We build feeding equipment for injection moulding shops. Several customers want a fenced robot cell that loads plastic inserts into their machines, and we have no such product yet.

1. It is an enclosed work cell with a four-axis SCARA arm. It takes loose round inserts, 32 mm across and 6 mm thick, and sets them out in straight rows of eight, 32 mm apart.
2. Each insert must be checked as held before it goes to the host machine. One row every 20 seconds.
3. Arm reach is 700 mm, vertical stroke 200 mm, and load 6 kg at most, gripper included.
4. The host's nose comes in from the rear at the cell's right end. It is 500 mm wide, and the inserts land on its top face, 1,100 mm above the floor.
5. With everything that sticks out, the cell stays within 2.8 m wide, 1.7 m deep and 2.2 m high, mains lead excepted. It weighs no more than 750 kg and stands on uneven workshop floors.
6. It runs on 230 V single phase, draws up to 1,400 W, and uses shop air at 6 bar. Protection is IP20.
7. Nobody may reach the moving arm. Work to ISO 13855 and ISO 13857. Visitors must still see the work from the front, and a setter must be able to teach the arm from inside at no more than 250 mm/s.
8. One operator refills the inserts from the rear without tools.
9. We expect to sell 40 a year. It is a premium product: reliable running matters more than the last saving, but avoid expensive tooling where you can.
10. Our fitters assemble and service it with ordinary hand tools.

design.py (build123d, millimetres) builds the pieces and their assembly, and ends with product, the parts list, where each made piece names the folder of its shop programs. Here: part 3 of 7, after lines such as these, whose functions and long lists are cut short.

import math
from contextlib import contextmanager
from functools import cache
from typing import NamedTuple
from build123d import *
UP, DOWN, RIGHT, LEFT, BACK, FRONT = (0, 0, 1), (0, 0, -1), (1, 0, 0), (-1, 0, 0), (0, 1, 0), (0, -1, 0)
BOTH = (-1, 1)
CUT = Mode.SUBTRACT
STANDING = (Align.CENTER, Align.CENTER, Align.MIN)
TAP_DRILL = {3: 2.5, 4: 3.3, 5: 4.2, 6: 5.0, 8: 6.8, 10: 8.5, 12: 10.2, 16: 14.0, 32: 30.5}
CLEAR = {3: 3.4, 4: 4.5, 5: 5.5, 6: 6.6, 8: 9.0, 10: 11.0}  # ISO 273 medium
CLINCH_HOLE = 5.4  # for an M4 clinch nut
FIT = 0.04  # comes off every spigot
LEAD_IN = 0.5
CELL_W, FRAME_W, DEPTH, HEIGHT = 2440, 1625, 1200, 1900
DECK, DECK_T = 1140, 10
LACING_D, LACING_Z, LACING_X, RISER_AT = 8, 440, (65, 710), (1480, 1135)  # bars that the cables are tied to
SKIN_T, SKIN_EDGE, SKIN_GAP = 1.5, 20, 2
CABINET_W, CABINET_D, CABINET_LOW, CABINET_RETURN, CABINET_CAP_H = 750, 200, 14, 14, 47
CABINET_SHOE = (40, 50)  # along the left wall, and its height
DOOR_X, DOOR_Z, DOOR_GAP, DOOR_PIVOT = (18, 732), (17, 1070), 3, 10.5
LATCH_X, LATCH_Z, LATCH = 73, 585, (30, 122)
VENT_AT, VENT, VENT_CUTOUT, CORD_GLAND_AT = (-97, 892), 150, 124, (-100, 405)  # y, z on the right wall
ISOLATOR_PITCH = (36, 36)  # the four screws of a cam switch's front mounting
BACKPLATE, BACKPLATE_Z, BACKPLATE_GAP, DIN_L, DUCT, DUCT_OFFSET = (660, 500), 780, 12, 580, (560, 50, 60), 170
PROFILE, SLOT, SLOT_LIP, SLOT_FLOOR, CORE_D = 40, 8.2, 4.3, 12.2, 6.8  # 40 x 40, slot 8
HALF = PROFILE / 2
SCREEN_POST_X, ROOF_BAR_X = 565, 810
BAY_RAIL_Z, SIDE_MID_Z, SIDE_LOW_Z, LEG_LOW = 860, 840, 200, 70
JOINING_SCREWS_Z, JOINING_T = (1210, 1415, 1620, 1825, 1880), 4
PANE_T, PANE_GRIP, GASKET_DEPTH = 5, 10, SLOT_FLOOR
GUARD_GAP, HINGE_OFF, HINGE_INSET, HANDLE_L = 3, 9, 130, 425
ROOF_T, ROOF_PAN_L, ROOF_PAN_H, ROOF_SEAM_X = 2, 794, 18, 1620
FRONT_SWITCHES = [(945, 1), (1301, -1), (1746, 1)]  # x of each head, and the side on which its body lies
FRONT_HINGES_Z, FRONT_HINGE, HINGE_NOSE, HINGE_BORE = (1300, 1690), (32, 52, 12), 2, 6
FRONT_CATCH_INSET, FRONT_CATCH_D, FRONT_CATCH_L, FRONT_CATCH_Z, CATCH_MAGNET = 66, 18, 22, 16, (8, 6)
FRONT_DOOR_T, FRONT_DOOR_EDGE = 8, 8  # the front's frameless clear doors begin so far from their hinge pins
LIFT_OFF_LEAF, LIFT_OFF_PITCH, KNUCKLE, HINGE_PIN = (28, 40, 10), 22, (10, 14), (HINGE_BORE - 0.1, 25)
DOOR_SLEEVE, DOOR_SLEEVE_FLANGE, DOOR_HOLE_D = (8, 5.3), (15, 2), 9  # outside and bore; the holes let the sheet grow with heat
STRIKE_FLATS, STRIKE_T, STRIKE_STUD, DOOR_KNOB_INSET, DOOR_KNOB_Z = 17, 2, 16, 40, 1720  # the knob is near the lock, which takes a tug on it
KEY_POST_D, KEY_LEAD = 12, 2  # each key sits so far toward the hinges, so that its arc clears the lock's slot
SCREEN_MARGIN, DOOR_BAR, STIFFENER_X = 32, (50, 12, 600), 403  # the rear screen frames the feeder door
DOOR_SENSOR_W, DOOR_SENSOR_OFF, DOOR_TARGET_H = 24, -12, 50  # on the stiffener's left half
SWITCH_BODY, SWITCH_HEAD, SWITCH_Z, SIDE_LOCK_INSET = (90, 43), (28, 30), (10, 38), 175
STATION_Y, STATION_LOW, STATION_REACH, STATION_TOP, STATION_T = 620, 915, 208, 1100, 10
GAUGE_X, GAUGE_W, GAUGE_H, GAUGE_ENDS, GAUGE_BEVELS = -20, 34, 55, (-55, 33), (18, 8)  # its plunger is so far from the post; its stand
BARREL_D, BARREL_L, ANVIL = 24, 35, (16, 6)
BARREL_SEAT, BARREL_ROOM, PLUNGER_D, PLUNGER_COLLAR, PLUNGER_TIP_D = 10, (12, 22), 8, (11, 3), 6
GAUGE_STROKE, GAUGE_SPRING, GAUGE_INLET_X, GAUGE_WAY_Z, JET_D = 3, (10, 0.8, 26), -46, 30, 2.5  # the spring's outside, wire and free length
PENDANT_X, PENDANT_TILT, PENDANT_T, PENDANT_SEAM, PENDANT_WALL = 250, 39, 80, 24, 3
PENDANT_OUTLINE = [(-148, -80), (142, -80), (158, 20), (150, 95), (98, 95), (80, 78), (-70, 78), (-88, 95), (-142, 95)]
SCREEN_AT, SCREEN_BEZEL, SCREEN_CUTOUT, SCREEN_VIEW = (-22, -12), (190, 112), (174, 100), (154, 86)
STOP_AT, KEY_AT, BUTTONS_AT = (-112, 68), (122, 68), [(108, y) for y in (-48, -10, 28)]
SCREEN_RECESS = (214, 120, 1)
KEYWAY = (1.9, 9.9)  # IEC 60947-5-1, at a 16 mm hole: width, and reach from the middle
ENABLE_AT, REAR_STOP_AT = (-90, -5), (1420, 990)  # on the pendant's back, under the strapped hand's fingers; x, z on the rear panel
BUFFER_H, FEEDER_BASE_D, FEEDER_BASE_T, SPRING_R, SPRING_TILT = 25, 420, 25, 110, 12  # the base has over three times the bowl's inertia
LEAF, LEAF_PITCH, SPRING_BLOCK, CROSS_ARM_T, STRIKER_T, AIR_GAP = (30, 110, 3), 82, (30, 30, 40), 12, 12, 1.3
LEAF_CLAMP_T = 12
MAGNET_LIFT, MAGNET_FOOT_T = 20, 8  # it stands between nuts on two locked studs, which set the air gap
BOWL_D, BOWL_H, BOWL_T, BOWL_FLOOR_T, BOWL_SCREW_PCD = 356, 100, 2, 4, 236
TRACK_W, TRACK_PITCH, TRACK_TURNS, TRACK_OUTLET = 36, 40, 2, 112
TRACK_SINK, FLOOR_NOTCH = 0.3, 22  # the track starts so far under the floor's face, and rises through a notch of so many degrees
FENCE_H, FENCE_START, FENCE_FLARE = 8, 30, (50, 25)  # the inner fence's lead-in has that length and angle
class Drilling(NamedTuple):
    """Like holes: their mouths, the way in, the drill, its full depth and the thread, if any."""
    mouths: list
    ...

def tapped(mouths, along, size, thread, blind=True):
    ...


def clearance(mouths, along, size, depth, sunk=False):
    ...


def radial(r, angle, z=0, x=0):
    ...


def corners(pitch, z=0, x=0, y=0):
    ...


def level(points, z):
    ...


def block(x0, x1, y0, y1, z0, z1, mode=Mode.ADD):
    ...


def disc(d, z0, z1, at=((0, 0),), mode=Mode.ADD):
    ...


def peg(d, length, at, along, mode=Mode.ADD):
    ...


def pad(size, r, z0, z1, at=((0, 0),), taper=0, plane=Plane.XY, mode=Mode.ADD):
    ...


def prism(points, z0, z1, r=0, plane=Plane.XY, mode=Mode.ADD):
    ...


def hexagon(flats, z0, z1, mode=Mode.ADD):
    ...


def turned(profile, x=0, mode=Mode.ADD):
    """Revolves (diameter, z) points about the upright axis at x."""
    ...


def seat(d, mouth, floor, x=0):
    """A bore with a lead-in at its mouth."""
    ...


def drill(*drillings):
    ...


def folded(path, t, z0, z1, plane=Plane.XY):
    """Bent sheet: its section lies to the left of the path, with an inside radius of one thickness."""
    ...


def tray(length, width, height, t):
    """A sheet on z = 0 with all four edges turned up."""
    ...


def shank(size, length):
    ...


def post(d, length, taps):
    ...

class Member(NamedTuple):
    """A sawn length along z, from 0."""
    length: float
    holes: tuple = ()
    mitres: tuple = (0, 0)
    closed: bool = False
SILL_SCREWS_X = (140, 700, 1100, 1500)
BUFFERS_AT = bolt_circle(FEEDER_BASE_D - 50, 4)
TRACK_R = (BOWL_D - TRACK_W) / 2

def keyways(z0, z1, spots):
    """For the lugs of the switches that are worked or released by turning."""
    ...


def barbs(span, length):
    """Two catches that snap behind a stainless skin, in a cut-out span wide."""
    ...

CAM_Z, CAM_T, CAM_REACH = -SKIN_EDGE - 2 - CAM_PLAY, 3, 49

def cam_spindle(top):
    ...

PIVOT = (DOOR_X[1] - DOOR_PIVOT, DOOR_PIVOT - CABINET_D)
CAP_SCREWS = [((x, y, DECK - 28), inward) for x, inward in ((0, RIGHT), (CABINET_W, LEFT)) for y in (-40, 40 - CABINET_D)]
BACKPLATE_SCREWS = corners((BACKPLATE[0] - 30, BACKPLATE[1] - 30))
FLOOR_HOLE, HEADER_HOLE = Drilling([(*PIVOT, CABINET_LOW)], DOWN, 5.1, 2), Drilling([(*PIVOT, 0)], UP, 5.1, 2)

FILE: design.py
def make_cabinet_shoe():
    """Wraps the foot of the cabinet's outer corner."""
    with BuildPart() as p:
        folded([(CABINET_RETURN, 0), (0, 0), (0, CABINET_SHOE[0])], 2, 0, CABINET_SHOE[1])
    return p.part


def make_cabinet_cap():
    front = -CABINET_D - 2 * SKIN_T - 0.5
    with BuildPart() as p:
        folded([(CABINET_W + SKIN_T, -CABINET_CAP_H), (CABINET_W + SKIN_T, 0), (-SKIN_T, 0), (-SKIN_T, -CABINET_CAP_H)], SKIN_T, 0, CABINET_D, Plane.XZ)
        folded([(0, 0), (front, 0), (front, -CABINET_CAP_H)], SKIN_T, 2, CABINET_W - 2, Plane.YZ)
        for (x, y, z), inward in CAP_SCREWS:
            peg(CLEAR[4] + 0.5, SKIN_T, (x, y, z - DECK), -Vector(inward), CUT)
    return p.part


def make_clinch_nut():
    with BuildPart() as p:
        turned([(4, -0.9), (CLINCH_HOLE, -0.9), (CLINCH_HOLE, 0), (7.9, 0), (7.9, 2), (4, 2)])
    return p.part


def make_cabinet_header():
    with BuildPart() as p:
        folded([(SKIN_T - CABINET_D, 50), (SKIN_T - CABINET_D, 0), (28 - CABINET_D, 0)], 2, 4, CABINET_W - 4, Plane.YZ)
        drill(HEADER_HOLE)
    return p.part


DOOR_SIZE, DOOR_MID = (DOOR_X[1] - DOOR_X[0], DOOR_Z[1] - DOOR_Z[0]), (sum(DOOR_X) / 2, sum(DOOR_Z) / 2)
DOOR_PIVOT_HOLES = [Drilling([(PIVOT[0] - DOOR_MID[0], s * DOOR_SIZE[1] / 2, DOOR_PIVOT)], (0, -s, 0), 6.2, SKIN_T) for s in BOTH]
LATCH_TAPS = tapped([(0, -y, 0) for y in (25, 70)], UP, 4, 5, False)


def make_cabinet_door():
    """Its own y points down."""
    x, y = LATCH_X - DOOR_MID[0], DOOR_MID[1] - LATCH_Z
    with BuildPart() as p:
        tray(*DOOR_SIZE, SKIN_EDGE, SKIN_T)
        disc(20.4, 0, SKIN_T, [(x, y)], CUT)
        disc(CLEAR[4], 0, SKIN_T, [(x, y - at[1]) for at in LATCH_TAPS.mouths], CUT)
        drill(*DOOR_PIVOT_HOLES)
    return p.part


PIVOT_SHOULDER = DOOR_GAP + SKIN_T + 0.5


def make_shoulder_screw(shoulder):
    with BuildPart() as p:
        turned([(0, -9), (5, -9), (5, 0), (6, 0), (6, shoulder), (10, shoulder), (10, shoulder + 4.5), (0, shoulder + 4.5)])
        hexagon(3, shoulder + 2, 12, CUT)
    return p.part


def make_pivot_washer():
    with BuildPart() as p:
        turned([(6.2, 0), (12, 0), (12, DOOR_GAP - 0.05), (6.2, DOOR_GAP - 0.05)])
    return p.part


def make_latch_housing():
    with BuildPart() as p:
        pad(LATCH, 13, 0, 6, [(0, 15 - LATCH[1] / 2)])
        fillet(p.edges().group_by(Axis.Z)[-1], 2)
        disc(20, CAM_Z + 0.1, 0)
        disc(14, 6, 9, [(0, 30 - LATCH[1])])
        disc(14, CAM_Z, 6, mode=CUT)
        drill(LATCH_TAPS)
    return p.part


def make_latch_handle():
    with BuildPart() as p:
        pad((18, 90), 7, 6.1, 11, [(0, -35)])
        cam_spindle(7)
    return p.part


def make_vent_filter():
    with BuildPart() as p:
        pad((VENT, VENT), 6, 0, 10)
        chamfer(p.edges().group_by(Axis.Z)[-1], 3)
        pad((VENT_CUTOUT - 0.4,) * 2, 3, -14, 0)
        barbs(VENT_CUTOUT, 30)
        pad((VENT_CUTOUT - 4,) * 2, 2, -14, 6, mode=CUT)
        pad((VENT_CUTOUT - 10, 5), 1, 6, 10, [(0, 11 * k) for k in range(-5, 6)], mode=CUT)
    return p.part


ISOLATOR_TAPS = tapped(corners(ISOLATOR_PITCH, -SKIN_T), DOWN, 4, 12)


def make_isolator():
    with BuildPart() as p:
        pad((46, 46), 4, -SKIN_T - 45, -SKIN_T)
        disc(22.2, -SKIN_T - 12, -SKIN_T, mode=CUT)
        drill(ISOLATOR_TAPS)
    return p.part


def make_isolator_knob():
    with BuildPart() as p:
        disc(22, -12, 0)
        pad((48, 48), 4, 0, 4)
        disc(36, 4, 12)
        pad((10, 40), 3, 12, 24)
        disc(CLEAR[4], 0, 4, corners(ISOLATOR_PITCH), CUT)
    return p.part


def make_weld_nut():
    with BuildPart() as p:  # DIN 929 M5
        hexagon(9, 0, 4)
        disc(5, 0, 4, mode=CUT)
    return p.part


def make_weld_boss():
    with BuildPart() as p:
        turned([(0, 0), (14, 0), (14, BACKPLATE_GAP), (6, BACKPLATE_GAP), (6, 2), (0, 2)])
    return p.part


EARTH_AT, RING_T = [(-305, 100), (305, 100), (-305, -110), (-305, 0)], 1  # studs for the supply, the door, the frame and the terminals; a ring terminal's thickness
RAIL_SCREWS = [(s * 270, y, 0) for y in (0, -DUCT_OFFSET, DUCT_OFFSET) for s in BOTH]


def make_backplate():
    with BuildPart() as p:
        pad(BACKPLATE, 5, 0, 2)
        disc(CLEAR[6] + 1, 0, 2, BACKPLATE_SCREWS, CUT)
        disc(5, 0, 2, EARTH_AT, CUT)
        disc(CLINCH_HOLE, 0, 2, RAIL_SCREWS, CUT)
    return p.part


def make_earth_stud():
    with BuildPart() as p:
        disc(5, 0, 16)
    return p.part


def make_din_rail():
    half = [(13.5, 0), (13.5, 6.5), (17.5, 6.5), (17.5, 7.5), (12.5, 7.5), (12.5, 1)]  # EN 60715, 35 x 7.5
    with BuildPart() as p:
        prism(half + [(-y, z) for y, z in half[::-1]], -DIN_L / 2, DIN_L / 2, plane=Plane.YZ)
        disc(CLEAR[4], 0, 1, RAIL_SCREWS[:2], CUT)
    return p.part


SWITCHGEAR = {  # place along the rail, width, height, depth
    "Breaker": (-240, 36, 84, 70), "Mains terminals": (-198, 36, 70, 68), "Contactor": (-150, 45, 80, 86), "Feeder controller": (-85, 70, 110, 100),
    "Power supply": (-25, 40, 124, 112), "Fuse block": (11, 22, 90, 76), "Safety relay": (47, 45, 100, 112), "PLC": (126, 110, 100, 76),
    "Terminal block": (226, 84, 70, 68)}


def make_switchgear(name):
    _, w, h, d = SWITCHGEAR[name]
    with BuildPart() as p:
        block(-w / 2, w / 2, -h / 2, h / 2, 3, 0.8 * d)
        block(-w / 2, w / 2, -22.5, 22.5, 3, d)
        prism([(-17.6, 3), (17.6, 3), (17, 6.45), (17.55, 6.45), (17.55, 7.5), (-17.55, 7.5), (-17.55, 6.45), (-17, 6.45)], -w, w, plane=Plane.YZ, mode=CUT)
        for s in BOTH:
            block(-w, w, s * 19, s * 21, 3, 22, CUT)
    return p.part


def make_wire_duct():
    length, w, h = DUCT
    with BuildPart() as p:
        block(-length / 2, length / 2, -w / 2, w / 2, 0, h)
        block(-length, length, 2 - w / 2, w / 2 - 2, 2, h, CUT)
        for x, *_ in SWITCHGEAR.values():
            block(x - 14, x + 14, -w, w, 10, h, CUT)
        disc(CLEAR[4], 0, 2, RAIL_SCREWS[:2], CUT)
    return p.part


# ---------------------------------------------------------------- pendant (z = 0 is its face)
PENDANT_SCREWS = [(-133, -65), (128, -67), (-133, 30), (141, 20)]
PENDANT_GLAND = (100, -80, -50)
STRAP_SCREWS = [(-136, y, -PENDANT_T) for y in (-35, 5)]
CRADLE_FOOT, CRADLE_W = (-142, LACING_D + 0.9), 84  # the pendant's lowest edge over the cabinet's cap; the lip under it
CRADLE_REST, CRADLE_REST_W = 152, 250  # the back rest reaches under all of the buttons
CRADLE_PIN = (10, 64, 1.5)  # diameter, length and chamfer of the upright pins that the pendant drops over
CRADLE_PINS_AT = [(s * 35, 40) for s in BOTH]  # across and up the rest


def pendant_body(z0, z1, wall=0):
    with BuildSketch(Plane.XY.offset(z0)) as outline:
        Polygon(*PENDANT_OUTLINE, align=None)
        fillet(outline.vertices(), 16)
        if wall:
            offset(amount=-wall)
    extrude(outline.sketch, z1 - z0, dir=UP, mode=CUT if wall else Mode.ADD)


def make_pendant_front():
    with BuildPart() as p:
        pendant_body(-PENDANT_SEAM, 0)
        fillet(p.edges().group_by(Axis.Z)[-1], 5)
        pendant_body(-PENDANT_SEAM, -PENDANT_WALL, PENDANT_WALL)
        disc(9, -PENDANT_SEAM - 2, -PENDANT_WALL, PENDANT_SCREWS)
        disc(2.3, -PENDANT_SEAM - 2, -12, PENDANT_SCREWS, CUT)
        pad(SCREEN_RECESS, 5, -SCREEN_RECESS[2], 0, [SCREEN_AT], mode=CUT)
        pad(SCREEN_CUTOUT, 2, -PENDANT_WALL, 0, [SCREEN_AT], mode=CUT)
        disc(16.4, -PENDANT_WALL, 0, [STOP_AT, KEY_AT, *BUTTONS_AT], CUT)
        keyways(-PENDANT_WALL, 0, [STOP_AT, KEY_AT])
    return p.part

def make_pendant_back():
    plumb = (0, math.sin(math.radians(PENDANT_TILT)), math.cos(math.radians(PENDANT_TILT)))
    mouths = [Vector(x, PENDANT_OUTLINE[0][1] + y, -PENDANT_T) - Vector(plumb) * 10 for x, y in CRADLE_PINS_AT]
    with BuildPart() as sockets:
        for at in mouths:
            peg(CRADLE_PIN[0] + 8, 45, at, plumb)
        split(bisect_by=Plane.XY.offset(1 - PENDANT_T))
    with BuildPart() as p:
        pendant_body(-PENDANT_T, -PENDANT_SEAM)
        fillet(p.edges().group_by(Axis.Z)[0], 5)
        pendant_body(PENDANT_WALL - PENDANT_T, -PENDANT_SEAM, PENDANT_WALL)
        disc(14, PENDANT_WALL - PENDANT_T, -PENDANT_SEAM, PENDANT_SCREWS)
        disc(10, -PENDANT_SEAM - 2, -PENDANT_SEAM, PENDANT_SCREWS, CUT)
        disc(3.8, -PENDANT_T, -PENDANT_SEAM, PENDANT_SCREWS, CUT)
        disc(8, -PENDANT_T, -PENDANT_SEAM - 5, PENDANT_SCREWS, CUT)
        disc(8, PENDANT_WALL - PENDANT_T, 13 - PENDANT_T, STRAP_SCREWS)
        disc(2.3, -PENDANT_T, 11 - PENDANT_T, STRAP_SCREWS, CUT)
        peg(16.4, PENDANT_WALL, PENDANT_GLAND, BACK, CUT)
        disc(16.4, -PENDANT_T, PENDANT_WALL - PENDANT_T, [ENABLE_AT], CUT)
        add(sockets.part)
        for at in mouths:
            peg(CRADLE_PIN[0] + 0.6, 42, at, plumb, CUT)
    return p.part


def make_tapping_screw():
    with BuildPart() as p:
        turned([(0, -9.5), (2.9, -7.5), (2.9, 0), (5.6, 0), (5.6, 1.2), (4, 2.2), (0, 2.2)])
    return p.part


def make_hand_strap():
    with BuildPart() as p:
        with BuildSketch(Plane.XZ.offset(15)):
            with Locations((-168, 30 - PENDANT_T)):
                RectangleRounded(40, 64, 17)
                RectangleRounded(36, 60, 15, mode=CUT)
            with Locations((-148, -PENDANT_T - 1)):
                Rectangle(40, 2)
            with Locations((-176, -PENDANT_T)):
                Rectangle(2, 44, rotation=-58, align=(Align.CENTER, Align.MAX))  # its loose end
        extrude(amount=28, both=True)
        disc(3.2, -PENDANT_T - 2, -PENDANT_T, STRAP_SCREWS, CUT)
    return p.part


def make_touch_panel():
    with BuildPart() as p:
        pad(SCREEN_BEZEL, 4, 0, 3)
        pad((SCREEN_CUTOUT[0] - 0.6, SCREEN_CUTOUT[1] - 0.6), 2, -20, 0)
        pad(SCREEN_VIEW, 1, 1, 3, mode=CUT)
    return p.part


def make_touch_glass():
    with BuildPart() as p:
        pad(SCREEN_VIEW, 1, 1, 2.5)
    return p.part


def panel_switch(head, lug=0):
    """A 16 mm panel switch with the given head; a lug of that length keeps it from turning in its hole."""
    turned([(0, -24), (16, -24), (16, 0), *head])
    if lug:
        block(0, KEYWAY[1] - 0.3, 0.2 - KEYWAY[0] / 2, KEYWAY[0] / 2 - 0.2, -lug, 0)


def make_stop_switch():
    with BuildPart() as p:
        panel_switch([(44, 0), (48, 20), (48, 32), (42, 32), (42, 20), (38, 6), (0, 6)], SKIN_T - 0.2)
        with Locations(Pos(0, 0, 20) * Rot(0, 0, -30)):
            Box(50, 43, 12, align=STANDING, mode=CUT)  # leaves the collar's two ears
    return p.part


def make_stop_mushroom():
    with BuildPart() as p:
        turned([(0, 6), (16, 6), (16, 18), (34, 18), (34, 26), (24, 31), (0, 32)])
    return p.part


def make_push_button():
    with BuildPart() as p:
        panel_switch([(25, 0), (25, 6), (20, 7), (20, 11), (0, 12)])
    return p.part


def make_enabling_switch():
    with BuildPart() as p:
        panel_switch([(22, 0), (22, 4), (18, 11), (0, 13)])
    return p.part


def make_key_switch():
    with BuildPart() as p:
        panel_switch([(25, 0), (25, 6), (19, 7), (19, 11), (0, 11)], PENDANT_WALL - 0.3)
        pad((5, 18), 2, 11, 22)
    return p.part


CRADLE_FACE = Plane((0, 0, CRADLE_FOOT[1])).rotated((PENDANT_TILT, 0, 0))


def make_pendant_cradle():
    c, s = math.cos(math.radians(PENDANT_TILT)), math.sin(math.radians(PENDANT_TILT))
    top = (CRADLE_REST * c, CRADLE_FOOT[1] + CRADLE_REST * s)
    with BuildPart() as p:
        folded([(top[0] + 20, SKIN_T), (top[0], SKIN_T), top, (0, CRADLE_FOOT[1]), (-20 * s, CRADLE_FOOT[1] + 20 * c)], SKIN_T, -CRADLE_REST_W / 2, CRADLE_REST_W / 2, Plane.YZ)
        pad((CRADLE_REST_W, 40), 5, -10, 30, [(side * (CRADLE_W + CRADLE_REST_W) / 2, 0) for side in BOTH], plane=CRADLE_FACE, mode=CUT)
        pad((36, 56), 8, -SKIN_T, 0, [(ENABLE_AT[0], ENABLE_AT[1] - PENDANT_OUTLINE[0][1] + 5)], plane=CRADLE_FACE, mode=CUT)
        pad((CRADLE_PIN[0] + 0.1, 14.6), 4, -SKIN_T, 0, [(x, y - SKIN_T / 2 * s / c) for x, y in CRADLE_PINS_AT], plane=CRADLE_FACE, mode=CUT)
    return p.part


def make_cradle_pin():
    with BuildPart() as p:
        disc(CRADLE_PIN[0], 0, CRADLE_PIN[1])
        chamfer(p.edges().filter_by(GeomType.CIRCLE), CRADLE_PIN[2])
    return p.part


def make_cradle_bar():
    return post(LACING_D, CRADLE_W, ())  # carries the cradle's front edge


# ---------------------------------------------------------------- guard
def key_holes(across, *heights):
    """For the key that tightens a joint screw whose head lies in the slot."""
    return Drilling([(-HALF * across[0], -HALF * across[1], z) for z in heights], across, 6, PROFILE)


def rail(length, *holes, closed=False):
    return Member(length, (tapped([(0, 0, 0)], UP, 8, 20), tapped([(0, 0, length)], DOWN, 8, 20), *holes), closed=closed)


GUARD_H, SILL_Z, HEAD_Z = HEIGHT - DECK, DECK + HALF, HEIGHT - HALF
LONG_SPAN, BAY_SPAN, SIDE_SPAN = FRAME_W - 2 * PROFILE, CELL_W - FRAME_W - 2 * PROFILE, DEPTH - 2 * PROFILE
WINDOW_H = GUARD_H - 2 * PROFILE
DOORS = {  # width, height
    "Rear": ((FRAME_W - PROFILE - SCREEN_POST_X - HALF) / 2 - GUARD_GAP - 3, WINDOW_H - 2 * GUARD_GAP),
    "Bay": (BAY_SPAN - 2 * GUARD_GAP - 1, WINDOW_H - 2 * GUARD_GAP),
    "Side": (SIDE_SPAN / 2 - GUARD_GAP - 3, HEAD_Z - SIDE_MID_Z - PROFILE - 2 * GUARD_GAP)}
SCREEN_KEY = key_holes(RIGHT, SCREEN_POST_X - PROFILE)
SILL_HOLES = (SCREEN_KEY, Drilling([(-HALF, 0, x - PROFILE) for x in SILL_SCREWS_X], RIGHT, 11.5, SLOT_LIP),
              clearance([(SLOT_FLOOR - HALF, 0, x - PROFILE) for x in SILL_SCREWS_X], RIGHT, 5, PROFILE - SLOT_FLOOR, True))  # the heads lie below the glazing
HEAD_HOLES = (SCREEN_KEY, key_holes(BACK, ROOF_BAR_X - PROFILE))
LEG_HOLES = (tapped([(0, 0, 0)], UP, 12, 40), key_holes(RIGHT, SILL_Z - LEG_LOW, HEAD_Z - LEG_LOW), key_holes(BACK, *(z - LEG_LOW for z in (SIDE_LOW_Z, SIDE_MID_Z, HEAD_Z))))
POST_ENDS = (HALF, GUARD_H - HALF)
PROFILES = {  # a closed profile has no slot in its own -y face
    "Corner post": Member(GUARD_H, (key_holes(RIGHT, *POST_ENDS), key_holes(BACK, *POST_ENDS)), closed=True),
    "Joint post": Member(GUARD_H, (key_holes(RIGHT, *POST_ENDS), key_holes(BACK, POST_ENDS[1]))),
    "Bay post": Member(HEIGHT - SIDE_LOW_Z + HALF, (key_holes(RIGHT, *(z - SIDE_LOW_Z + HALF for z in (SIDE_LOW_Z, BAY_RAIL_Z, SILL_Z, HEAD_Z))),)),
    "Front bay leg": Member(HEIGHT - LEG_LOW, (*LEG_HOLES, key_holes(RIGHT, SIDE_LOW_Z - LEG_LOW, BAY_RAIL_Z - LEG_LOW)), closed=True),
    "Rear bay leg": Member(HEIGHT - LEG_LOW, LEG_HOLES),
    "Front screen post": rail(WINDOW_H, closed=True),
    "Rear screen post": rail(WINDOW_H),
    "Front sill": rail(LONG_SPAN, *SILL_HOLES, closed=True),
    "Rear sill": rail(LONG_SPAN, *SILL_HOLES),
    "Front head rail": rail(LONG_SPAN, *HEAD_HOLES, closed=True),
    "Rear head rail": rail(LONG_SPAN, *HEAD_HOLES),
    "Bay rail": rail(BAY_SPAN, closed=True),
    "Side rail": rail(SIDE_SPAN),
    **{f"{name} door rail": rail(w - 2 * PROFILE) for name, (w, h) in DOORS.items()},
    **{f"{name} door stile": Member(DOORS[name][1], (key_holes(RIGHT, HALF, DOORS[name][1] - HALF),)) for name in ("Rear", "Side")},
    "Station arm": rail(STATION_REACH - PROFILE - SKIN_T),
    "Station post": Member(STATION_TOP - STATION_LOW + HALF, (key_holes(RIGHT, HALF), tapped([(0, 0, STATION_TOP - STATION_LOW + HALF)], DOWN, 8, 20)))}


@cache
def profile_section(closed):
    half = [(HALF, SLOT / 2), (HALF - SLOT_LIP, SLOT / 2), (HALF - SLOT_LIP, 10), (12.2, 10), (HALF - SLOT_FLOOR, 5.6)]
    with BuildSketch() as section:
        RectangleRounded(PROFILE, PROFILE, 2)
        Circle(CORE_D / 2, mode=CUT)
        with Locations(*[Rot(0, 0, a) for a in (0, 90, 180, 270)[:4 - closed]]):
            Polygon(*half, *[(x, -y) for x, y in half[::-1]], align=None, mode=CUT)
        with GridLocations(30, 30, 2, 2):
            Rectangle(5.5, 5.5, mode=CUT)
        if closed:
            Polygon((-10, 2.5 - HALF), (10, 2.5 - HALF), (10, -12.2), (5.6, SLOT_FLOOR - HALF), (-5.6, SLOT_FLOOR - HALF), (-10, -12.2), align=None, mode=CUT)
    return section.sketch


def make_profile(name):
    m = PROFILES[name]
    with BuildPart() as p:
        extrude(profile_section(m.closed), m.length, dir=UP)
        drill(*m.holes)
    return p.part


def make_hammer_nut():
    """M5 for slot 8; z = 0 is the profile's face, and the slot runs along x."""
    with BuildPart() as p:
        pad((7.8, 16), 3, -SLOT_LIP - 3.2, -SLOT_LIP)
        disc(7.8, -SLOT_LIP, -2)
        disc(5, -10, 0, mode=CUT)
    return p.part


PANES = {  # the opening that each fills
    "Front screen": (SCREEN_POST_X - HALF - PROFILE, WINDOW_H), "Left screen": (SIDE_SPAN, WINDOW_H),
    "Bay pane": (BAY_SPAN, SILL_Z - BAY_RAIL_Z - PROFILE), "Side pane": (SIDE_SPAN, SIDE_MID_Z - SIDE_LOW_Z - PROFILE),
    "Low bay pane": (BAY_SPAN, BAY_RAIL_Z - SIDE_LOW_Z - PROFILE),
    **{f"{name} door pane": (w - 2 * PROFILE, h - 2 * PROFILE) for name, (w, h) in DOORS.items()}}


def make_pane(name):
    with BuildPart() as p:
        pad([v + 2 * PANE_GRIP for v in PANES[name]], 2, -PANE_T / 2, PANE_T / 2)
    return p.part


def make_rear_screen():
    """A frame round the opening through which the bowl is filled; it covers the gap all round the feeder door."""
    with BuildPart() as p:
        add(make_pane("Front screen"))
        pad([v - 2 * SCREEN_MARGIN for v in PANES["Front screen"]], 5, -PANE_T, PANE_T, mode=CUT)
    return p.part


def make_glazing_gasket(name):
    w, h = PANES[name]
    with BuildPart() as p:
        Box(w + 2 * GASKET_DEPTH, h + 2 * GASKET_DEPTH, SLOT)
        Box(w + 2 * PANE_GRIP, h + 2 * PANE_GRIP, PANE_T, mode=CUT)
        Box(w, h, SLOT, mode=CUT)
    return p.part


JOINING_SCREWS = [(s * HALF, z - DECK, 0) for z in JOINING_SCREWS_Z for s in BOTH]


def make_joining_plate():
    with BuildPart() as p:
        pad((2 * PROFILE, GUARD_H), 2, 0, JOINING_T, [(0, GUARD_H / 2)])
        disc(CLEAR[5], 0, JOINING_T, JOINING_SCREWS, CUT)
    return p.part


def make_joining_strap():
    with BuildPart() as p:
        pad((2 * PROFILE - 8, 30), 2, 0, JOINING_T)
        disc(CLEAR[5], 0, JOINING_T, [(s * HALF, 0) for s in BOTH], CUT)
    return p.part


ROOF_SHEET_L = ROOF_SEAM_X - ROOF_PAN_L - 3
ROOF_SCREWS = corners((600, DEPTH - PROFILE))


def make_roof_sheet():
    with BuildPart() as p:
        pad((ROOF_SHEET_L, DEPTH), 2, 0, ROOF_T)
        disc(CLEAR[5] + 1, 0, ROOF_T, ROOF_SCREWS, CUT)
    return p.part


def make_roof_pan():
    with BuildPart() as p:
        folded([(-DEPTH / 2, ROOF_PAN_H), (-DEPTH / 2, 0), (DEPTH / 2, 0), (DEPTH / 2, ROOF_PAN_H)], ROOF_T, -ROOF_PAN_L / 2, ROOF_PAN_L / 2, Plane.YZ)
        disc(CLEAR[5] + 1, 0, ROOF_T, ROOF_SCREWS, CUT)
    return p.part


def make_bay_foot():
    with BuildPart() as p:
        turned([(0, 9), (48, 9), (48, 20), (40, 26), (12, 29), (12, LEG_LOW + 30), (0, LEG_LOW + 30)])
        hexagon(15, 28, 40)
    return p.part


def make_bay_foot_pad():
    with BuildPart() as p:
        disc(48, 0, 9)
    return p.part


# Door fittings lie on a profile's face at z = 0; each has a seat 4 thick for its screw, and tongues in the slot.
FITTING_T, LEAF_REACH, TONGUE_OFF = 4, HALF + GUARD_GAP / 2, 11


def slot_foot(x, y, upright=False):
    for s in BOTH:
        pad((8, 5) if upright else (5, 8), 1, -1.5, 0, [(x, y + TONGUE_OFF * s) if upright else (x + TONGUE_OFF * s, y)])
    disc(CLEAR[5], 0, FITTING_T, [(x, y)], CUT)
    disc(11, FITTING_T, 80, [(x, y)], CUT)


def make_hinge_post_leaf():
    with BuildPart() as p:
        block(-36, -8, -24, 24, 0, 7)
        for s in BOTH:
            block(-10, 0, s * 12, s * 24, 3, 9)
            peg(13, 12, (0, s * 12, HINGE_OFF), (0, s, 0))
        peg(6, 24, (0, -12, HINGE_OFF), BACK)
        slot_foot(-LEAF_REACH, 0, True)
    return p.part


def make_hinge_door_leaf():
    with BuildPart() as p:
        block(8, 36, -24, 24, 0, 7)
        block(0, 10, -11.9, 11.9, 3, 9)
        peg(13, 23.8, (0, -11.9, HINGE_OFF), BACK)
        peg(6.1, 24, (0, -12, HINGE_OFF), BACK, CUT)
        slot_foot(LEAF_REACH, 0, True)
    return p.part


def make_hinge_socket():
    """The fixed half of a lift-off hinge, on the side of its post; its x points into the guard."""
    depth, height, t = FRONT_HINGE
    nose = -HALF - HINGE_NOSE
    with BuildPart() as p:
        pad((depth, t), 3, -height / 2, height / 2, [(nose + depth / 2, t / 2)], plane=Plane.XZ)
        peg(HINGE_BORE, height, (nose + t / 2, -height / 2, t / 2), BACK, CUT)
        slot_foot(0, 0, True)
    return p.part


HANDLE_FEET = [(0, s * 150, 0) for s in BOTH]


def make_door_handle():
    with BuildPart() as p:
        peg(22, HANDLE_L, (-24, -HANDLE_L / 2, 42), BACK)
        for _, y, _ in HANDLE_FEET:
            prism([(-12, 0), (12, 0), (12, 8), (-18, 46), (-30, 38), (-12, 10)], -y - 15, -y + 15, plane=Plane.XZ)
            slot_foot(0, y, True)
    return p.part


DOOR_DROP = PROFILE + GUARD_GAP  # from a fixed rail's slot to the door's
FRONT_MEET = (SCREEN_POST_X + HALF + FRAME_W - PROFILE) / 2
FRONT_OPENINGS = [  # for each lift-off door: x of its hinge post's side, and of the other side of its opening
    (SCREEN_POST_X + HALF, FRONT_MEET), (FRAME_W - PROFILE, FRONT_MEET), (CELL_W - PROFILE, FRAME_W + PROFILE)]
KEY_SCREWS, FRONT_CATCH_FEET = [(s * 24, 0) for s in BOTH], [(s * 15, 0) for s in BOTH]
CATCH_FACE = (0, -FRONT_CATCH_L / 2, FRONT_CATCH_Z)


def make_front_catch():
    """A round magnet holder on a flared foot; it stands on the sill."""
    half = FRONT_CATCH_L / 2
    with BuildPart() as p:
        pad((42, FRONT_CATCH_L), 4, 0, FITTING_T)
        prism([(-10, FITTING_T), (10, FITTING_T), (0, FRONT_CATCH_Z)], -half, half, plane=Plane.XZ)
        peg(FRONT_CATCH_D, FRONT_CATCH_L, CATCH_FACE, BACK)
        peg(*CATCH_MAGNET, CATCH_FACE, BACK, CUT)
        disc(CLEAR[5], 0, FITTING_T, FRONT_CATCH_FEET, CUT)
    return p.part


def make_catch_magnet():
    with BuildPart() as p:
        peg(*CATCH_MAGNET, CATCH_FACE, BACK)
    return p.part


# A front door's origin lies on its inner face, at its hinge post's side and half way up; x runs to the right, y up and z outward.
FRONT_DOOR_Y, FRONT_DOOR_Z = HALF + CATCH_FACE[1] - STRIKE_T, (SILL_Z + HEAD_Z) / 2
HINGE_PIN_OFF = FRONT_HINGE[2] / 2
HINGE_PIN_Y, KEY_POST_L = HINGE_PIN_OFF - HINGE_NOSE, PROFILE - FRONT_DOOR_Y
KNUCKLES_Z = [z + FRONT_HINGE[1] / 2 for z in FRONT_HINGES_Z]
KEY_POST_TAPS = (tapped([(0, 0, 0)], UP, 5, 12), tapped([(0, 0, KEY_POST_L)], DOWN, 5, 12))


def lift_off_taps(hand):
    width, height, t = LIFT_OFF_LEAF
    x, z = hand * (FRONT_DOOR_EDGE + width / 2), KNUCKLE[1] - height / 2
    return tapped([(x, FRONT_DOOR_Y - HINGE_PIN_Y, z + s * LIFT_OFF_PITCH / 2) for s in BOTH], BACK, 5, t, False)


class FrontDoor(NamedTuple):
    """The side of its hinges on which it lies, its opening's width, and where its fittings sit."""
    hand: int
    width: float
    leaves: list
    key: tuple
    posts: list
    strike: tuple
    knob: tuple


def front_door(near, far, lock_x):
    hand, width = (1 if far > near else -1), abs(far - near)
    key = (lock_x - near - hand * KEY_LEAD, HEAD_Z - DOOR_DROP - FRONT_DOOR_Z)
    return FrontDoor(hand, width, [(hand * HINGE_PIN_OFF + x, knuckle + z - FRONT_DOOR_Z) for knuckle in KNUCKLES_Z for x, _, z in lift_off_taps(hand).mouths],
                     key, [(key[0] + x, key[1]) for x, _ in KEY_SCREWS],
                     (hand * (width - FRONT_CATCH_INSET), DECK + PROFILE + FRONT_CATCH_Z - FRONT_DOOR_Z), (hand * (width - DOOR_KNOB_INSET), DOOR_KNOB_Z - FRONT_DOOR_Z))


FRONT_DOORS = {f"Front {side} door": front_door(*opening, lock[0]) for side, opening, lock in zip(("left", "right", "bay"), FRONT_OPENINGS, FRONT_SWITCHES)}


def front_door_holes(name):
    door = FRONT_DOORS[name]
    return Drilling(level([*door.leaves, *door.posts, door.strike, door.knob], FRONT_DOOR_T), DOWN, DOOR_HOLE_D, FRONT_DOOR_T)


def make_front_door(name):
    door = FRONT_DOORS[name]
    start, end = HINGE_PIN_OFF + FRONT_DOOR_EDGE, door.width - GUARD_GAP
    with BuildPart() as p:
        pad((end - start, WINDOW_H - 2 * GUARD_GAP), 4, 0, FRONT_DOOR_T, [(door.hand * (start + end) / 2, 0)])
        drill(front_door_holes(name))
    return p.part


def make_lift_off_leaf(hand):
    """The door's half of a lift-off hinge: its knuckle rests on the socket at z = 0, and its leaf lies behind the door, on the side of hand."""
    (width, height, t), (pin_d, pin_l), (knuckle_d, top) = LIFT_OFF_LEAF, HINGE_PIN, KNUCKLE
    edge, face = hand * FRONT_DOOR_EDGE, FRONT_DOOR_Y - HINGE_PIN_Y
    with BuildPart() as p:
        turned([(0, -pin_l), (pin_d - 2, -pin_l), (pin_d, 1 - pin_l), (pin_d, 0), (knuckle_d, 0), (knuckle_d, top), (0, top)])
        prism([(0, -face), (edge, face), (edge, face + t), (0, face + t)][::hand], 0, top)
        block(edge, edge + hand * width, face, face + t, top - height, top)
        drill(lift_off_taps(hand))
    return p.part


def make_door_sleeve():
    """As long as the door is thick: the screw clamps it, and not the sheet."""
    (d, bore), (flange_d, flange_t) = DOOR_SLEEVE, DOOR_SLEEVE_FLANGE
    with BuildPart() as p:
        turned([(bore, -FRONT_DOOR_T), (d - 2 * LEAD_IN, -FRONT_DOOR_T), (d, LEAD_IN - FRONT_DOOR_T), (d, 0), (flange_d, 0), (flange_d, flange_t), (bore, flange_t)])
    return p.part


def make_key_post():
    return post(KEY_POST_D, KEY_POST_L, KEY_POST_TAPS)


def make_door_strike():
    with BuildPart() as p:
        turned([*shank(5, STRIKE_STUD), (5, 0), (0, 0)])
        hexagon(STRIKE_FLATS, 0, STRIKE_T)
    return p.part


DOOR_KNOB_TAP = tapped([(0, 0, 0)], UP, 5, 12)


def make_door_knob():
    with BuildPart() as p:
        turned([(0, 0), (16, 0), (14, 14), (26, 20), (26, 26), (20, 29), (0, 30)])
        drill(DOOR_KNOB_TAP)
    return p.part


# The feeder door's x runs from the middle of the gap at its hinges; its bars lie along their own z, from the top, with -y outward.
FEEDER_DOOR = [v - 2 * GUARD_GAP for v in PANES["Front screen"]]
HINGE_BAR_RUN, STIFFENER_RUN = (GUARD_GAP + DOOR_BAR[0]) / 2, STIFFENER_X - PROFILE - GUARD_GAP / 2
FEEDER_HINGES_Y = [s * (FEEDER_DOOR[1] / 2 - HINGE_INSET) for s in BOTH]
HINGE_BAR_SCREWS, STIFFENER_SCREWS = [(15, k * 270, 0) for k in (-1, 0, 1)], [(0, s * 235, 0) for s in BOTH]
DOOR_TARGET_Y, DOOR_TARGET_T = (DOOR_TARGET_H - DOOR_BAR[2]) / 2, PROFILE - 2 * DOOR_BAR[1] - PANE_T
DOOR_TARGET_SCREWS = [(0, s * 17) for s in BOTH]
DOOR_SENSOR_FOOT, DOOR_SENSOR_SOCKETS = (-8, 0), [(DOOR_SENSOR_W / 2 + 8, 0, z) for z in (10.5, 26)]


def on_bar(points, side=-1):
    return [(p[0], side * DOOR_BAR[1] / 2, DOOR_BAR[2] / 2 + p[1]) for p in points]


def tongues(points):
    return [(p[0], p[1] + s * TONGUE_OFF) for p in points for s in BOTH]


LEAF_SEATS = [(LEAF_REACH - HINGE_BAR_RUN, y) for y in FEEDER_HINGES_Y]
DOOR_BARS = {
    "Hinge bar": (tapped(on_bar(LEAF_SEATS + HINGE_BAR_SCREWS), BACK, 5, DOOR_BAR[1], False), Drilling(on_bar(tongues(LEAF_SEATS)), BACK, 9, 2, True)),
    "Door stiffener": (tapped(on_bar(HANDLE_FEET + STIFFENER_SCREWS), BACK, 5, DOOR_BAR[1], False),
                       tapped(on_bar([(DOOR_SENSOR_OFF, DOOR_TARGET_Y + y) for _, y in DOOR_TARGET_SCREWS], 1), FRONT, 4, DOOR_BAR[1], False))}


def make_door_bar(name):
    with BuildPart() as p:
        Box(*DOOR_BAR, align=STANDING)
        drill(*DOOR_BARS[name])
    return p.part


def make_feeder_door():
    with BuildPart() as p:
        pad(FEEDER_DOOR, 4, 0, PANE_T, [((FEEDER_DOOR[0] + GUARD_GAP) / 2, 0)])
        with Locations((HINGE_BAR_RUN, 0)):
            disc(CLEAR[5] + 1, 0, PANE_T, HINGE_BAR_SCREWS, CUT)
        with Locations((STIFFENER_RUN, 0)):
            disc(CLEAR[5] + 1, 0, PANE_T, HANDLE_FEET + STIFFENER_SCREWS, CUT)
            disc(10, 0, PANE_T, tongues(HANDLE_FEET), CUT)
    return p.part


def make_door_sensor():
    """Hangs from the head rail in front of its target, which it holds by a magnet"""
    drop = (WINDOW_H + PROFILE - DOOR_BAR[2]) / 2 + DOOR_TARGET_H
    with BuildPart() as p:
        pad((DOOR_SENSOR_W - 2 * DOOR_SENSOR_FOOT[0], 30), 3, 0, 34, [DOOR_SENSOR_FOOT])
        pad((DOOR_SENSOR_W, drop), 3, 0, 20, [(0, -drop / 2)])
        for at in DOOR_SENSOR_SOCKETS:
            peg(8, 8, at, LEFT)
        slot_foot(*DOOR_SENSOR_FOOT)
    return p.part


def make_door_target():
    with BuildPart() as p:
        pad((DOOR_SENSOR_W, DOOR_TARGET_H), 3, 0, DOOR_TARGET_T)
        disc(CLEAR[4], 0, FITTING_T, DOOR_TARGET_SCREWS, CUT)
        disc(9, FITTING_T, DOOR_TARGET_T, DOOR_TARGET_SCREWS, CUT)
    return p.part


SWITCH_FOOT_X, SWITCH_SOCKET = (SWITCH_BODY[0] - SWITCH_HEAD[0]) / 2, SWITCH_BODY[0] / 2 + 8
SOCKET_OFF, CHAIN_OFF, CHAIN_D = sum(SWITCH_Z) / 2, 10.5, 5.6


def switch_feet(hand):
    return [(SWITCH_FOOT_X + s * 30, hand * DOOR_DROP) for s in BOTH]


def make_door_switch(hand):
    """A guard lock. Its head is at the origin, over the door's slot; the solenoid's housing lies on the head rail, on the side of hand."""
    (length, height), (low, high) = SWITCH_BODY, SWITCH_Z
    top, dial = SWITCH_HEAD[1] / 2 + height, [(52, hand * 12)]
    with BuildPart() as p:
        block(SWITCH_HEAD[0] / 2, length - SWITCH_HEAD[0] / 2, -19, 19, low, high)
        fillet(p.edges().filter_by(Axis.X), 3)
        pad(SWITCH_BODY, 3, low, high, [(SWITCH_FOOT_X, hand * (top - height / 2))])
        pad((length, 30), 3, 0, low, [(SWITCH_FOOT_X, hand * DOOR_DROP)])
        peg(8, 2 * SWITCH_SOCKET, (SWITCH_FOOT_X - SWITCH_SOCKET, hand * DOOR_DROP, SOCKET_OFF), RIGHT)  # M8 sockets, in and out
        disc(20, high - 2, high, dial, CUT)  # the dial that releases it without power
        disc(14, high - 2, high + 1, dial)
        pad((2, 10), 0.5, high - 1, high + 1, dial, mode=CUT)
        for at in switch_feet(hand):
            slot_foot(*at)
    return p.part


def make_socket_cap():
    with BuildPart() as p:
        turned([(0, 0), (7.7, 0), (7.7, -6), (11, -6), (11, 14), (0, 14)])
    return p.part


def make_tie_block():
    """Its foot drops into the slot, and a quarter turn clips it to the lips."""
    with BuildPart() as p:
        block(-6, 6, -7, 7, 0, CHAIN_OFF - CHAIN_D / 2)
        block(-2.5, 2.5, -7, 7, FITTING_T, FITTING_T + 2, CUT)
        disc(7.8, -SLOT_LIP, 0)
        pad((7.8, 14), 3, -SLOT_LIP - 2, -SLOT_LIP)
    return p.part


def make_switch_head():
    with BuildPart() as p:
        pad(SWITCH_HEAD, 1, SWITCH_Z[0], SWITCH_Z[1] - 2)
        block(-10, 10, -3, 3, SWITCH_Z[0], 30, CUT)
        disc(4, SWITCH_Z[0], SWITCH_Z[0] + 1, corners((20, 22)), CUT)  # its four screws
    return p.part


def make_switch_key():
    """The lock's cam, which is inside the bought head, catches in the tongue's window."""
    with BuildPart() as p:
        pad((62, 12), 3, 0, FITTING_T)
        block(-17, 17, -6, 6, FITTING_T, 8)
        block(-7, 7, -1, 1, 8, 28)
        block(-4, 4, -1, 1, 18, 24, CUT)
        disc(CLEAR[5], 0, FITTING_T, KEY_SCREWS, CUT)
    return p.part


def make_door_catch():
    """A magnet over the door's slot, on a foot that sits on the sill."""
    with BuildPart() as p:
        pad((30, 30), 3, 0, 18, [(0, -DOOR_DROP)])
        pad((30, DOOR_DROP + 10), 12, 8, 18, [(0, 5 - DOOR_DROP / 2)])
        slot_foot(0, -DOOR_DROP)
    return p.part


def make_catch_plate():
    with BuildPart() as p:
        pad((30, 26), 3, 0, 8)
        slot_foot(0, 0)
    return p.part


# ---------------------------------------------------------------- checking station
# The arm presses each part on the plunger, whose tip then shuts an air jet: the back pressure tells that the pad is loaded.
STATION_POST_X = FRAME_W + STATION_REACH - HALF
STATION_SCREW = clearance([(0, 0, STATION_T)], DOWN, 8, STATION_T, True)
GAUGE_SCREWS, JET_Z = [(-24, s * 10, 0) for s in BOTH], GAUGE_H - BARREL_SEAT
GAUGE_SEATS = clearance([(GAUGE_X + x, y, STATION_T) for x, y, _ in GAUGE_SCREWS], DOWN, 5, STATION_T)
GAUGE_HOLES = {
    "jet": Drilling([(0, 0, JET_Z)], DOWN, JET_D, JET_Z - GAUGE_WAY_Z, True),
    "feet": tapped(GAUGE_SCREWS, UP, 5, 12),
    "inlet": tapped([(GAUGE_INLET_X, 0, 0)], UP, 10, 10),
    "riser": Drilling([(GAUGE_INLET_X, 0, 0)], UP, 6, GAUGE_WAY_Z + 4, True),
    "way": Drilling([(GAUGE_ENDS[0], 0, GAUGE_WAY_Z)], RIGHT, TAP_DRILL[5], 3 - GAUGE_ENDS[0], True, 5, 5),
    "set screw": tapped([(0, GAUGE_W / 2, GAUGE_H - BARREL_SEAT / 2)], FRONT, 3, (GAUGE_W - BARREL_D) / 2 + 1, False)}
BARREL_HOLES = {  # z = 0 is the jet's face, for the barrel and all in it
    "room": Drilling([(0, 0, 0)], UP, *BARREL_ROOM),
    "guide": Drilling([(0, 0, 0)], UP, PLUNGER_D, BARREL_L),  # 8 H7
    "vent": tapped([(-BARREL_D / 2, 0, BARREL_SEAT + 6)], RIGHT, 5, (BARREL_D - BARREL_ROOM[0]) / 2 + 1, False)}
SPRING_SEAT, PLUNGER_TOP = BARREL_ROOM[1] - PLUNGER_COLLAR[1], BARREL_L + GAUGE_STROKE + 1
PLUNGER_STEM = [(PLUNGER_D - 2 * LEAD_IN, PLUNGER_TOP), (PLUNGER_D - FIT, PLUNGER_TOP - LEAD_IN), (PLUNGER_D - FIT, BARREL_ROOM[1]), (PLUNGER_COLLAR[0], BARREL_ROOM[1])]
PLUNGER_TIP = [(PLUNGER_TIP_D - 2 * LEAD_IN, GAUGE_STROKE), (PLUNGER_TIP_D, GAUGE_STROKE + LEAD_IN), (PLUNGER_TIP_D, SPRING_SEAT), (PLUNGER_COLLAR[0], SPRING_SEAT)]
PLUNGER_TAP, ANVIL_HOLE = tapped([(0, 0, PLUNGER_TOP)], DOWN, 4, 8), clearance([(0, 0, ANVIL[1])], DOWN, 4, ANVIL[1], True)
BARREL_OUTSIDE = [(BARREL_D - 4, BARREL_L), (BARREL_D - FIT, BARREL_L - 2), (BARREL_D - FIT, LEAD_IN), (BARREL_D - 2 * LEAD_IN, 0)]
HOSE_FITTING_L = 36


def make_station_plate():
    with BuildPart() as p:
        pad((170, 70), 4, 0, STATION_T, [(HALF - 85, 0)])
        with Locations((GAUGE_X, 0)):
            disc(20, 0, STATION_T, [(GAUGE_INLET_X, 0)], CUT)
        drill(STATION_SCREW, GAUGE_SEATS)
    return p.part


def gauge_outline(y):
    (left, right), (low, high) = GAUGE_ENDS, GAUGE_BEVELS
    with BuildSketch(Plane.XZ.offset(-y)) as outline:
        Polygon((left, 0), (right, 0), (right, GAUGE_H - high), (right - high, GAUGE_H), (left + low, GAUGE_H), (left, GAUGE_H - low), align=None)
        fillet(outline.vertices(), 2)
    return outline.sketch


def make_gauge_stand():
    with BuildPart() as p:
        extrude(gauge_outline(-GAUGE_W / 2), GAUGE_W, dir=BACK)
        seat(BARREL_D, GAUGE_H, JET_Z)
        drill(*GAUGE_HOLES.values())
    return p.part


def make_gauge_barrel():
    with BuildPart() as p:
        turned([(0, BARREL_L), *BARREL_OUTSIDE, (0, 0)])
        drill(*BARREL_HOLES.values())
    return p.part


def make_gauge_plunger():
    with BuildPart() as p:
        turned([(0, PLUNGER_TOP), *PLUNGER_STEM, *PLUNGER_TIP[::-1], (0, GAUGE_STROKE)])
        drill(PLUNGER_TAP)
    return p.part


def make_gauge_anvil():
    return post(*ANVIL, [ANVIL_HOLE])


def make_gauge_spring():
    outside, wire, _ = GAUGE_SPRING
    with BuildPart() as p:
        disc(outside, 0, SPRING_SEAT)
        disc(outside - 2 * wire, 0, SPRING_SEAT, mode=CUT)
    return p.part


def make_silencer():
    with BuildPart() as p:
        turned([(2.5, -4), (5, -4), (5, 0), (7, 0), (7, 14), (9, 14), (9, 19), (8, 20), (0, 20), (0, 12), (2.5, 12)])
        hexagon(8, 0, 5)
        peg(2, 8, (-4, 0, 10), RIGHT, CUT)
    return p.part


def make_blanking_screw():
    with BuildPart() as p:
        turned([(0, -4), (5, -4), (5, 0), (8, 0), (8, 3), (0, 3)])
        hexagon(2.5, 1, 3, CUT)
    return p.part


def make_hose_fitting():
    with BuildPart() as p:
        turned([(0, -8), (10, -8), (10, 0), (12, 0), (12, HOSE_FITTING_L - 5), (10, HOSE_FITTING_L - 5), (10, HOSE_FITTING_L - 2), (13, HOSE_FITTING_L - 2), (13, HOSE_FITTING_L), (0, HOSE_FITTING_L)])
        hexagon(14, 0, 16)
        disc(5, -8, HOSE_FITTING_L, mode=CUT)
    return p.part


# ---------------------------------------------------------------- bowl feeder
FEEDER_BASE_TOP = BUFFER_H + FEEDER_BASE_T

SPRING_MID = FEEDER_BASE_TOP + SPRING_BLOCK[0] / 2 + LEAF_PITCH / 2 * math.cos(math.radians(SPRING_TILT)) + LEAF[2] / 2 * math.sin(math.radians(SPRING_TILT))
CROSS_ARM_Z = 2 * SPRING_MID - FEEDER_BASE_TOP
BOWL_Z = CROSS_ARM_Z + CROSS_ARM_T
MAGNET_SCREWS = [(s * 50, 0, 0) for s in BOTH]
FEEDER_BASE_HOLES = (clearance(level(BUFFERS_AT, FEEDER_BASE_T), DOWN, 8, FEEDER_BASE_T), tapped(level(MAGNET_SCREWS, FEEDER_BASE_T), DOWN, 8, 14))
SEAT_NORMAL = (-math.sin(math.radians(SPRING_TILT)), 0, math.cos(math.radians(SPRING_TILT)))
SPRING_BLOCK_TAP = tapped([(0, 0, 0)], tuple(-v for v in SEAT_NORMAL), 8, 18)
CROSS_ARM_TAPS = tapped([radial(BOWL_SCREW_PCD / 2, 90 * k, CROSS_ARM_T) for k in range(4)], DOWN, 5, CROSS_ARM_T, False)
BOWL_FLOOR_HOLES = clearance(level(CROSS_ARM_TAPS.mouths, BOWL_FLOOR_T), DOWN, 5, BOWL_FLOOR_T, True)
CONE_INSIDE = [(0, 0), (30, 0), (108, 26)]  # radius, depth


def make_rubber_buffer():
    with BuildPart() as p:
        turned([(0, -9), (8, -9), (8, 0), (40, 0), (40, BUFFER_H), (8, BUFFER_H), (8, BUFFER_H - 12), (0, BUFFER_H - 12)])
    return p.part


def make_feeder_base():
    with BuildPart() as p:
        disc(FEEDER_BASE_D, 0, FEEDER_BASE_T)
        drill(*FEEDER_BASE_HOLES)
    return p.part


def make_spring_block():
    """The origin is the middle of its slanted seat, which is milled and left bare."""
    with BuildPart() as p:
        block(-SPRING_BLOCK[0] / 2, SPRING_BLOCK[0] / 2, -SPRING_BLOCK[1] / 2, SPRING_BLOCK[1] / 2, -SPRING_BLOCK[2], 10)
        split(bisect_by=Plane((0, 0, 0), z_dir=SEAT_NORMAL), keep=Keep.BOTTOM)
        drill(SPRING_BLOCK_TAP)
    return p.part


def make_feeder_leaf():
    with BuildPart() as p:
        pad(LEAF, 3, -LEAF[2] / 2, LEAF[2] / 2)
        disc(CLEAR[8], -LEAF[2], LEAF[2], [(0, s * LEAF_PITCH / 2) for s in BOTH], CUT)
    return p.part


LEAF_CLAMP_HOLE = clearance([(0, 0, LEAF_CLAMP_T)], DOWN, 8, LEAF_CLAMP_T)


def make_leaf_clamp():
    """As large as the block's seat, so that the leaf has the same free length on both half strokes."""
    with BuildPart() as p:
        pad(SPRING_BLOCK, 1, 0, LEAF_CLAMP_T)
        drill(LEAF_CLAMP_HOLE)
    return p.part


MAGNET_H = CROSS_ARM_Z - STRIKER_T - AIR_GAP - FEEDER_BASE_TOP - MAGNET_LIFT


def make_feeder_magnet():
    with BuildPart() as p:
        pad((120, 50), 4, 0, MAGNET_FOOT_T)
        block(-36, 36, -18, 18, MAGNET_FOOT_T, MAGNET_H)
        pad((56, 62), 8, 24, MAGNET_H - 6)
        disc(CLEAR[8], 0, MAGNET_FOOT_T, MAGNET_SCREWS, CUT)
    return p.part


def make_striker():
    with BuildPart() as p:
        pad((80, 44), 3, 0, STRIKER_T)
    return p.part


def make_cross_arm():
    with BuildPart() as p:
        with BuildSketch() as star:
            with PolarLocations(0, 4):
                with Locations((70, -20)):
                    Rectangle(140, 90)
            fillet(star.vertices(), 12)
        extrude(amount=CROSS_ARM_T)
        drill(CROSS_ARM_TAPS)
    return p.part


def make_bowl_floor():
    with BuildPart() as p:
        disc(BOWL_D, 0, BOWL_FLOOR_T)
        disc(8, 0, BOWL_FLOOR_T, mode=CUT)  # vents the cone for welding
        with BuildSketch(Plane.YZ.offset(-0.1)):
            with Locations((-BOWL_D / 2, 0)):
                Rectangle(2 * TRACK_W + 0.2, 4 * BOWL_FLOOR_T)
        revolve(axis=Axis((-0.1, 0, 0), UP), revolution_arc=FLOOR_NOTCH, mode=CUT)
        drill(BOWL_FLOOR_HOLES)
    return p.part


def make_bowl_cone():
    (_, _), (r0, _), (r1, depth) = CONE_INSIDE
    slope = math.atan2(depth, r1 - r0)
    with BuildPart() as p:
        turned([(0, 0), (0, -SKIN_T), (2 * (r0 + SKIN_T * math.tan(slope / 2)), -SKIN_T),
                (2 * (r1 + SKIN_T * math.sin(slope)), depth - SKIN_T * math.cos(slope)), (2 * r1, depth), (2 * r0, 0)])
    return p.part


OUTLET_ANGLE, OUTLET_LOW = 42, 80


def make_bowl_wall():
    """Its seam and the start of the outlet lie toward -y."""
    with BuildPart() as p:
        turned([(BOWL_D, 0), (BOWL_D + 2 * BOWL_T, 0), (BOWL_D + 2 * BOWL_T, BOWL_H), (BOWL_D, BOWL_H)])
        prism([(0, 0), radial(BOWL_D, -90)[:2], radial(BOWL_D, OUTLET_ANGLE - 90)[:2]], OUTLET_LOW, BOWL_H, mode=CUT)
    return p.part


TRACK_START = (TRACK_R, 0, 0)


def make_bowl_track():
    with BuildPart() as p:
        with BuildLine() as spiral:
            Helix(TRACK_PITCH, TRACK_PITCH * TRACK_TURNS, TRACK_R)
        with BuildSketch(Plane(TRACK_START, x_dir=LEFT, z_dir=BACK)):
            Rectangle(TRACK_W, BOWL_T)
        sweep(path=spiral.line, is_frenet=True)
        extrude(p.faces().filter_by(GeomType.PLANE).sort_by(Axis.Z)[-1], TRACK_OUTLET)
    return p.part


OUTLET_Z = BOWL_FLOOR_T - TRACK_SINK + TRACK_PITCH * TRACK_TURNS


def make_outer_fence():
    with BuildPart() as p:
        pad((TRACK_OUTLET - 0.2, FENCE_H + BOWL_T), 1, 0, SKIN_T)
    return p.part


def make_inner_fence():
    """Keeps the parts, which the bowl drives in circles, on the straight outlet."""
    with BuildPart() as p:
        folded([radial(FENCE_FLARE[0], 180 - FENCE_FLARE[1], x=FENCE_START)[:2], (FENCE_START, 0), (TRACK_OUTLET, 0)], SKIN_T, 0, FENCE_H)
    return p.part
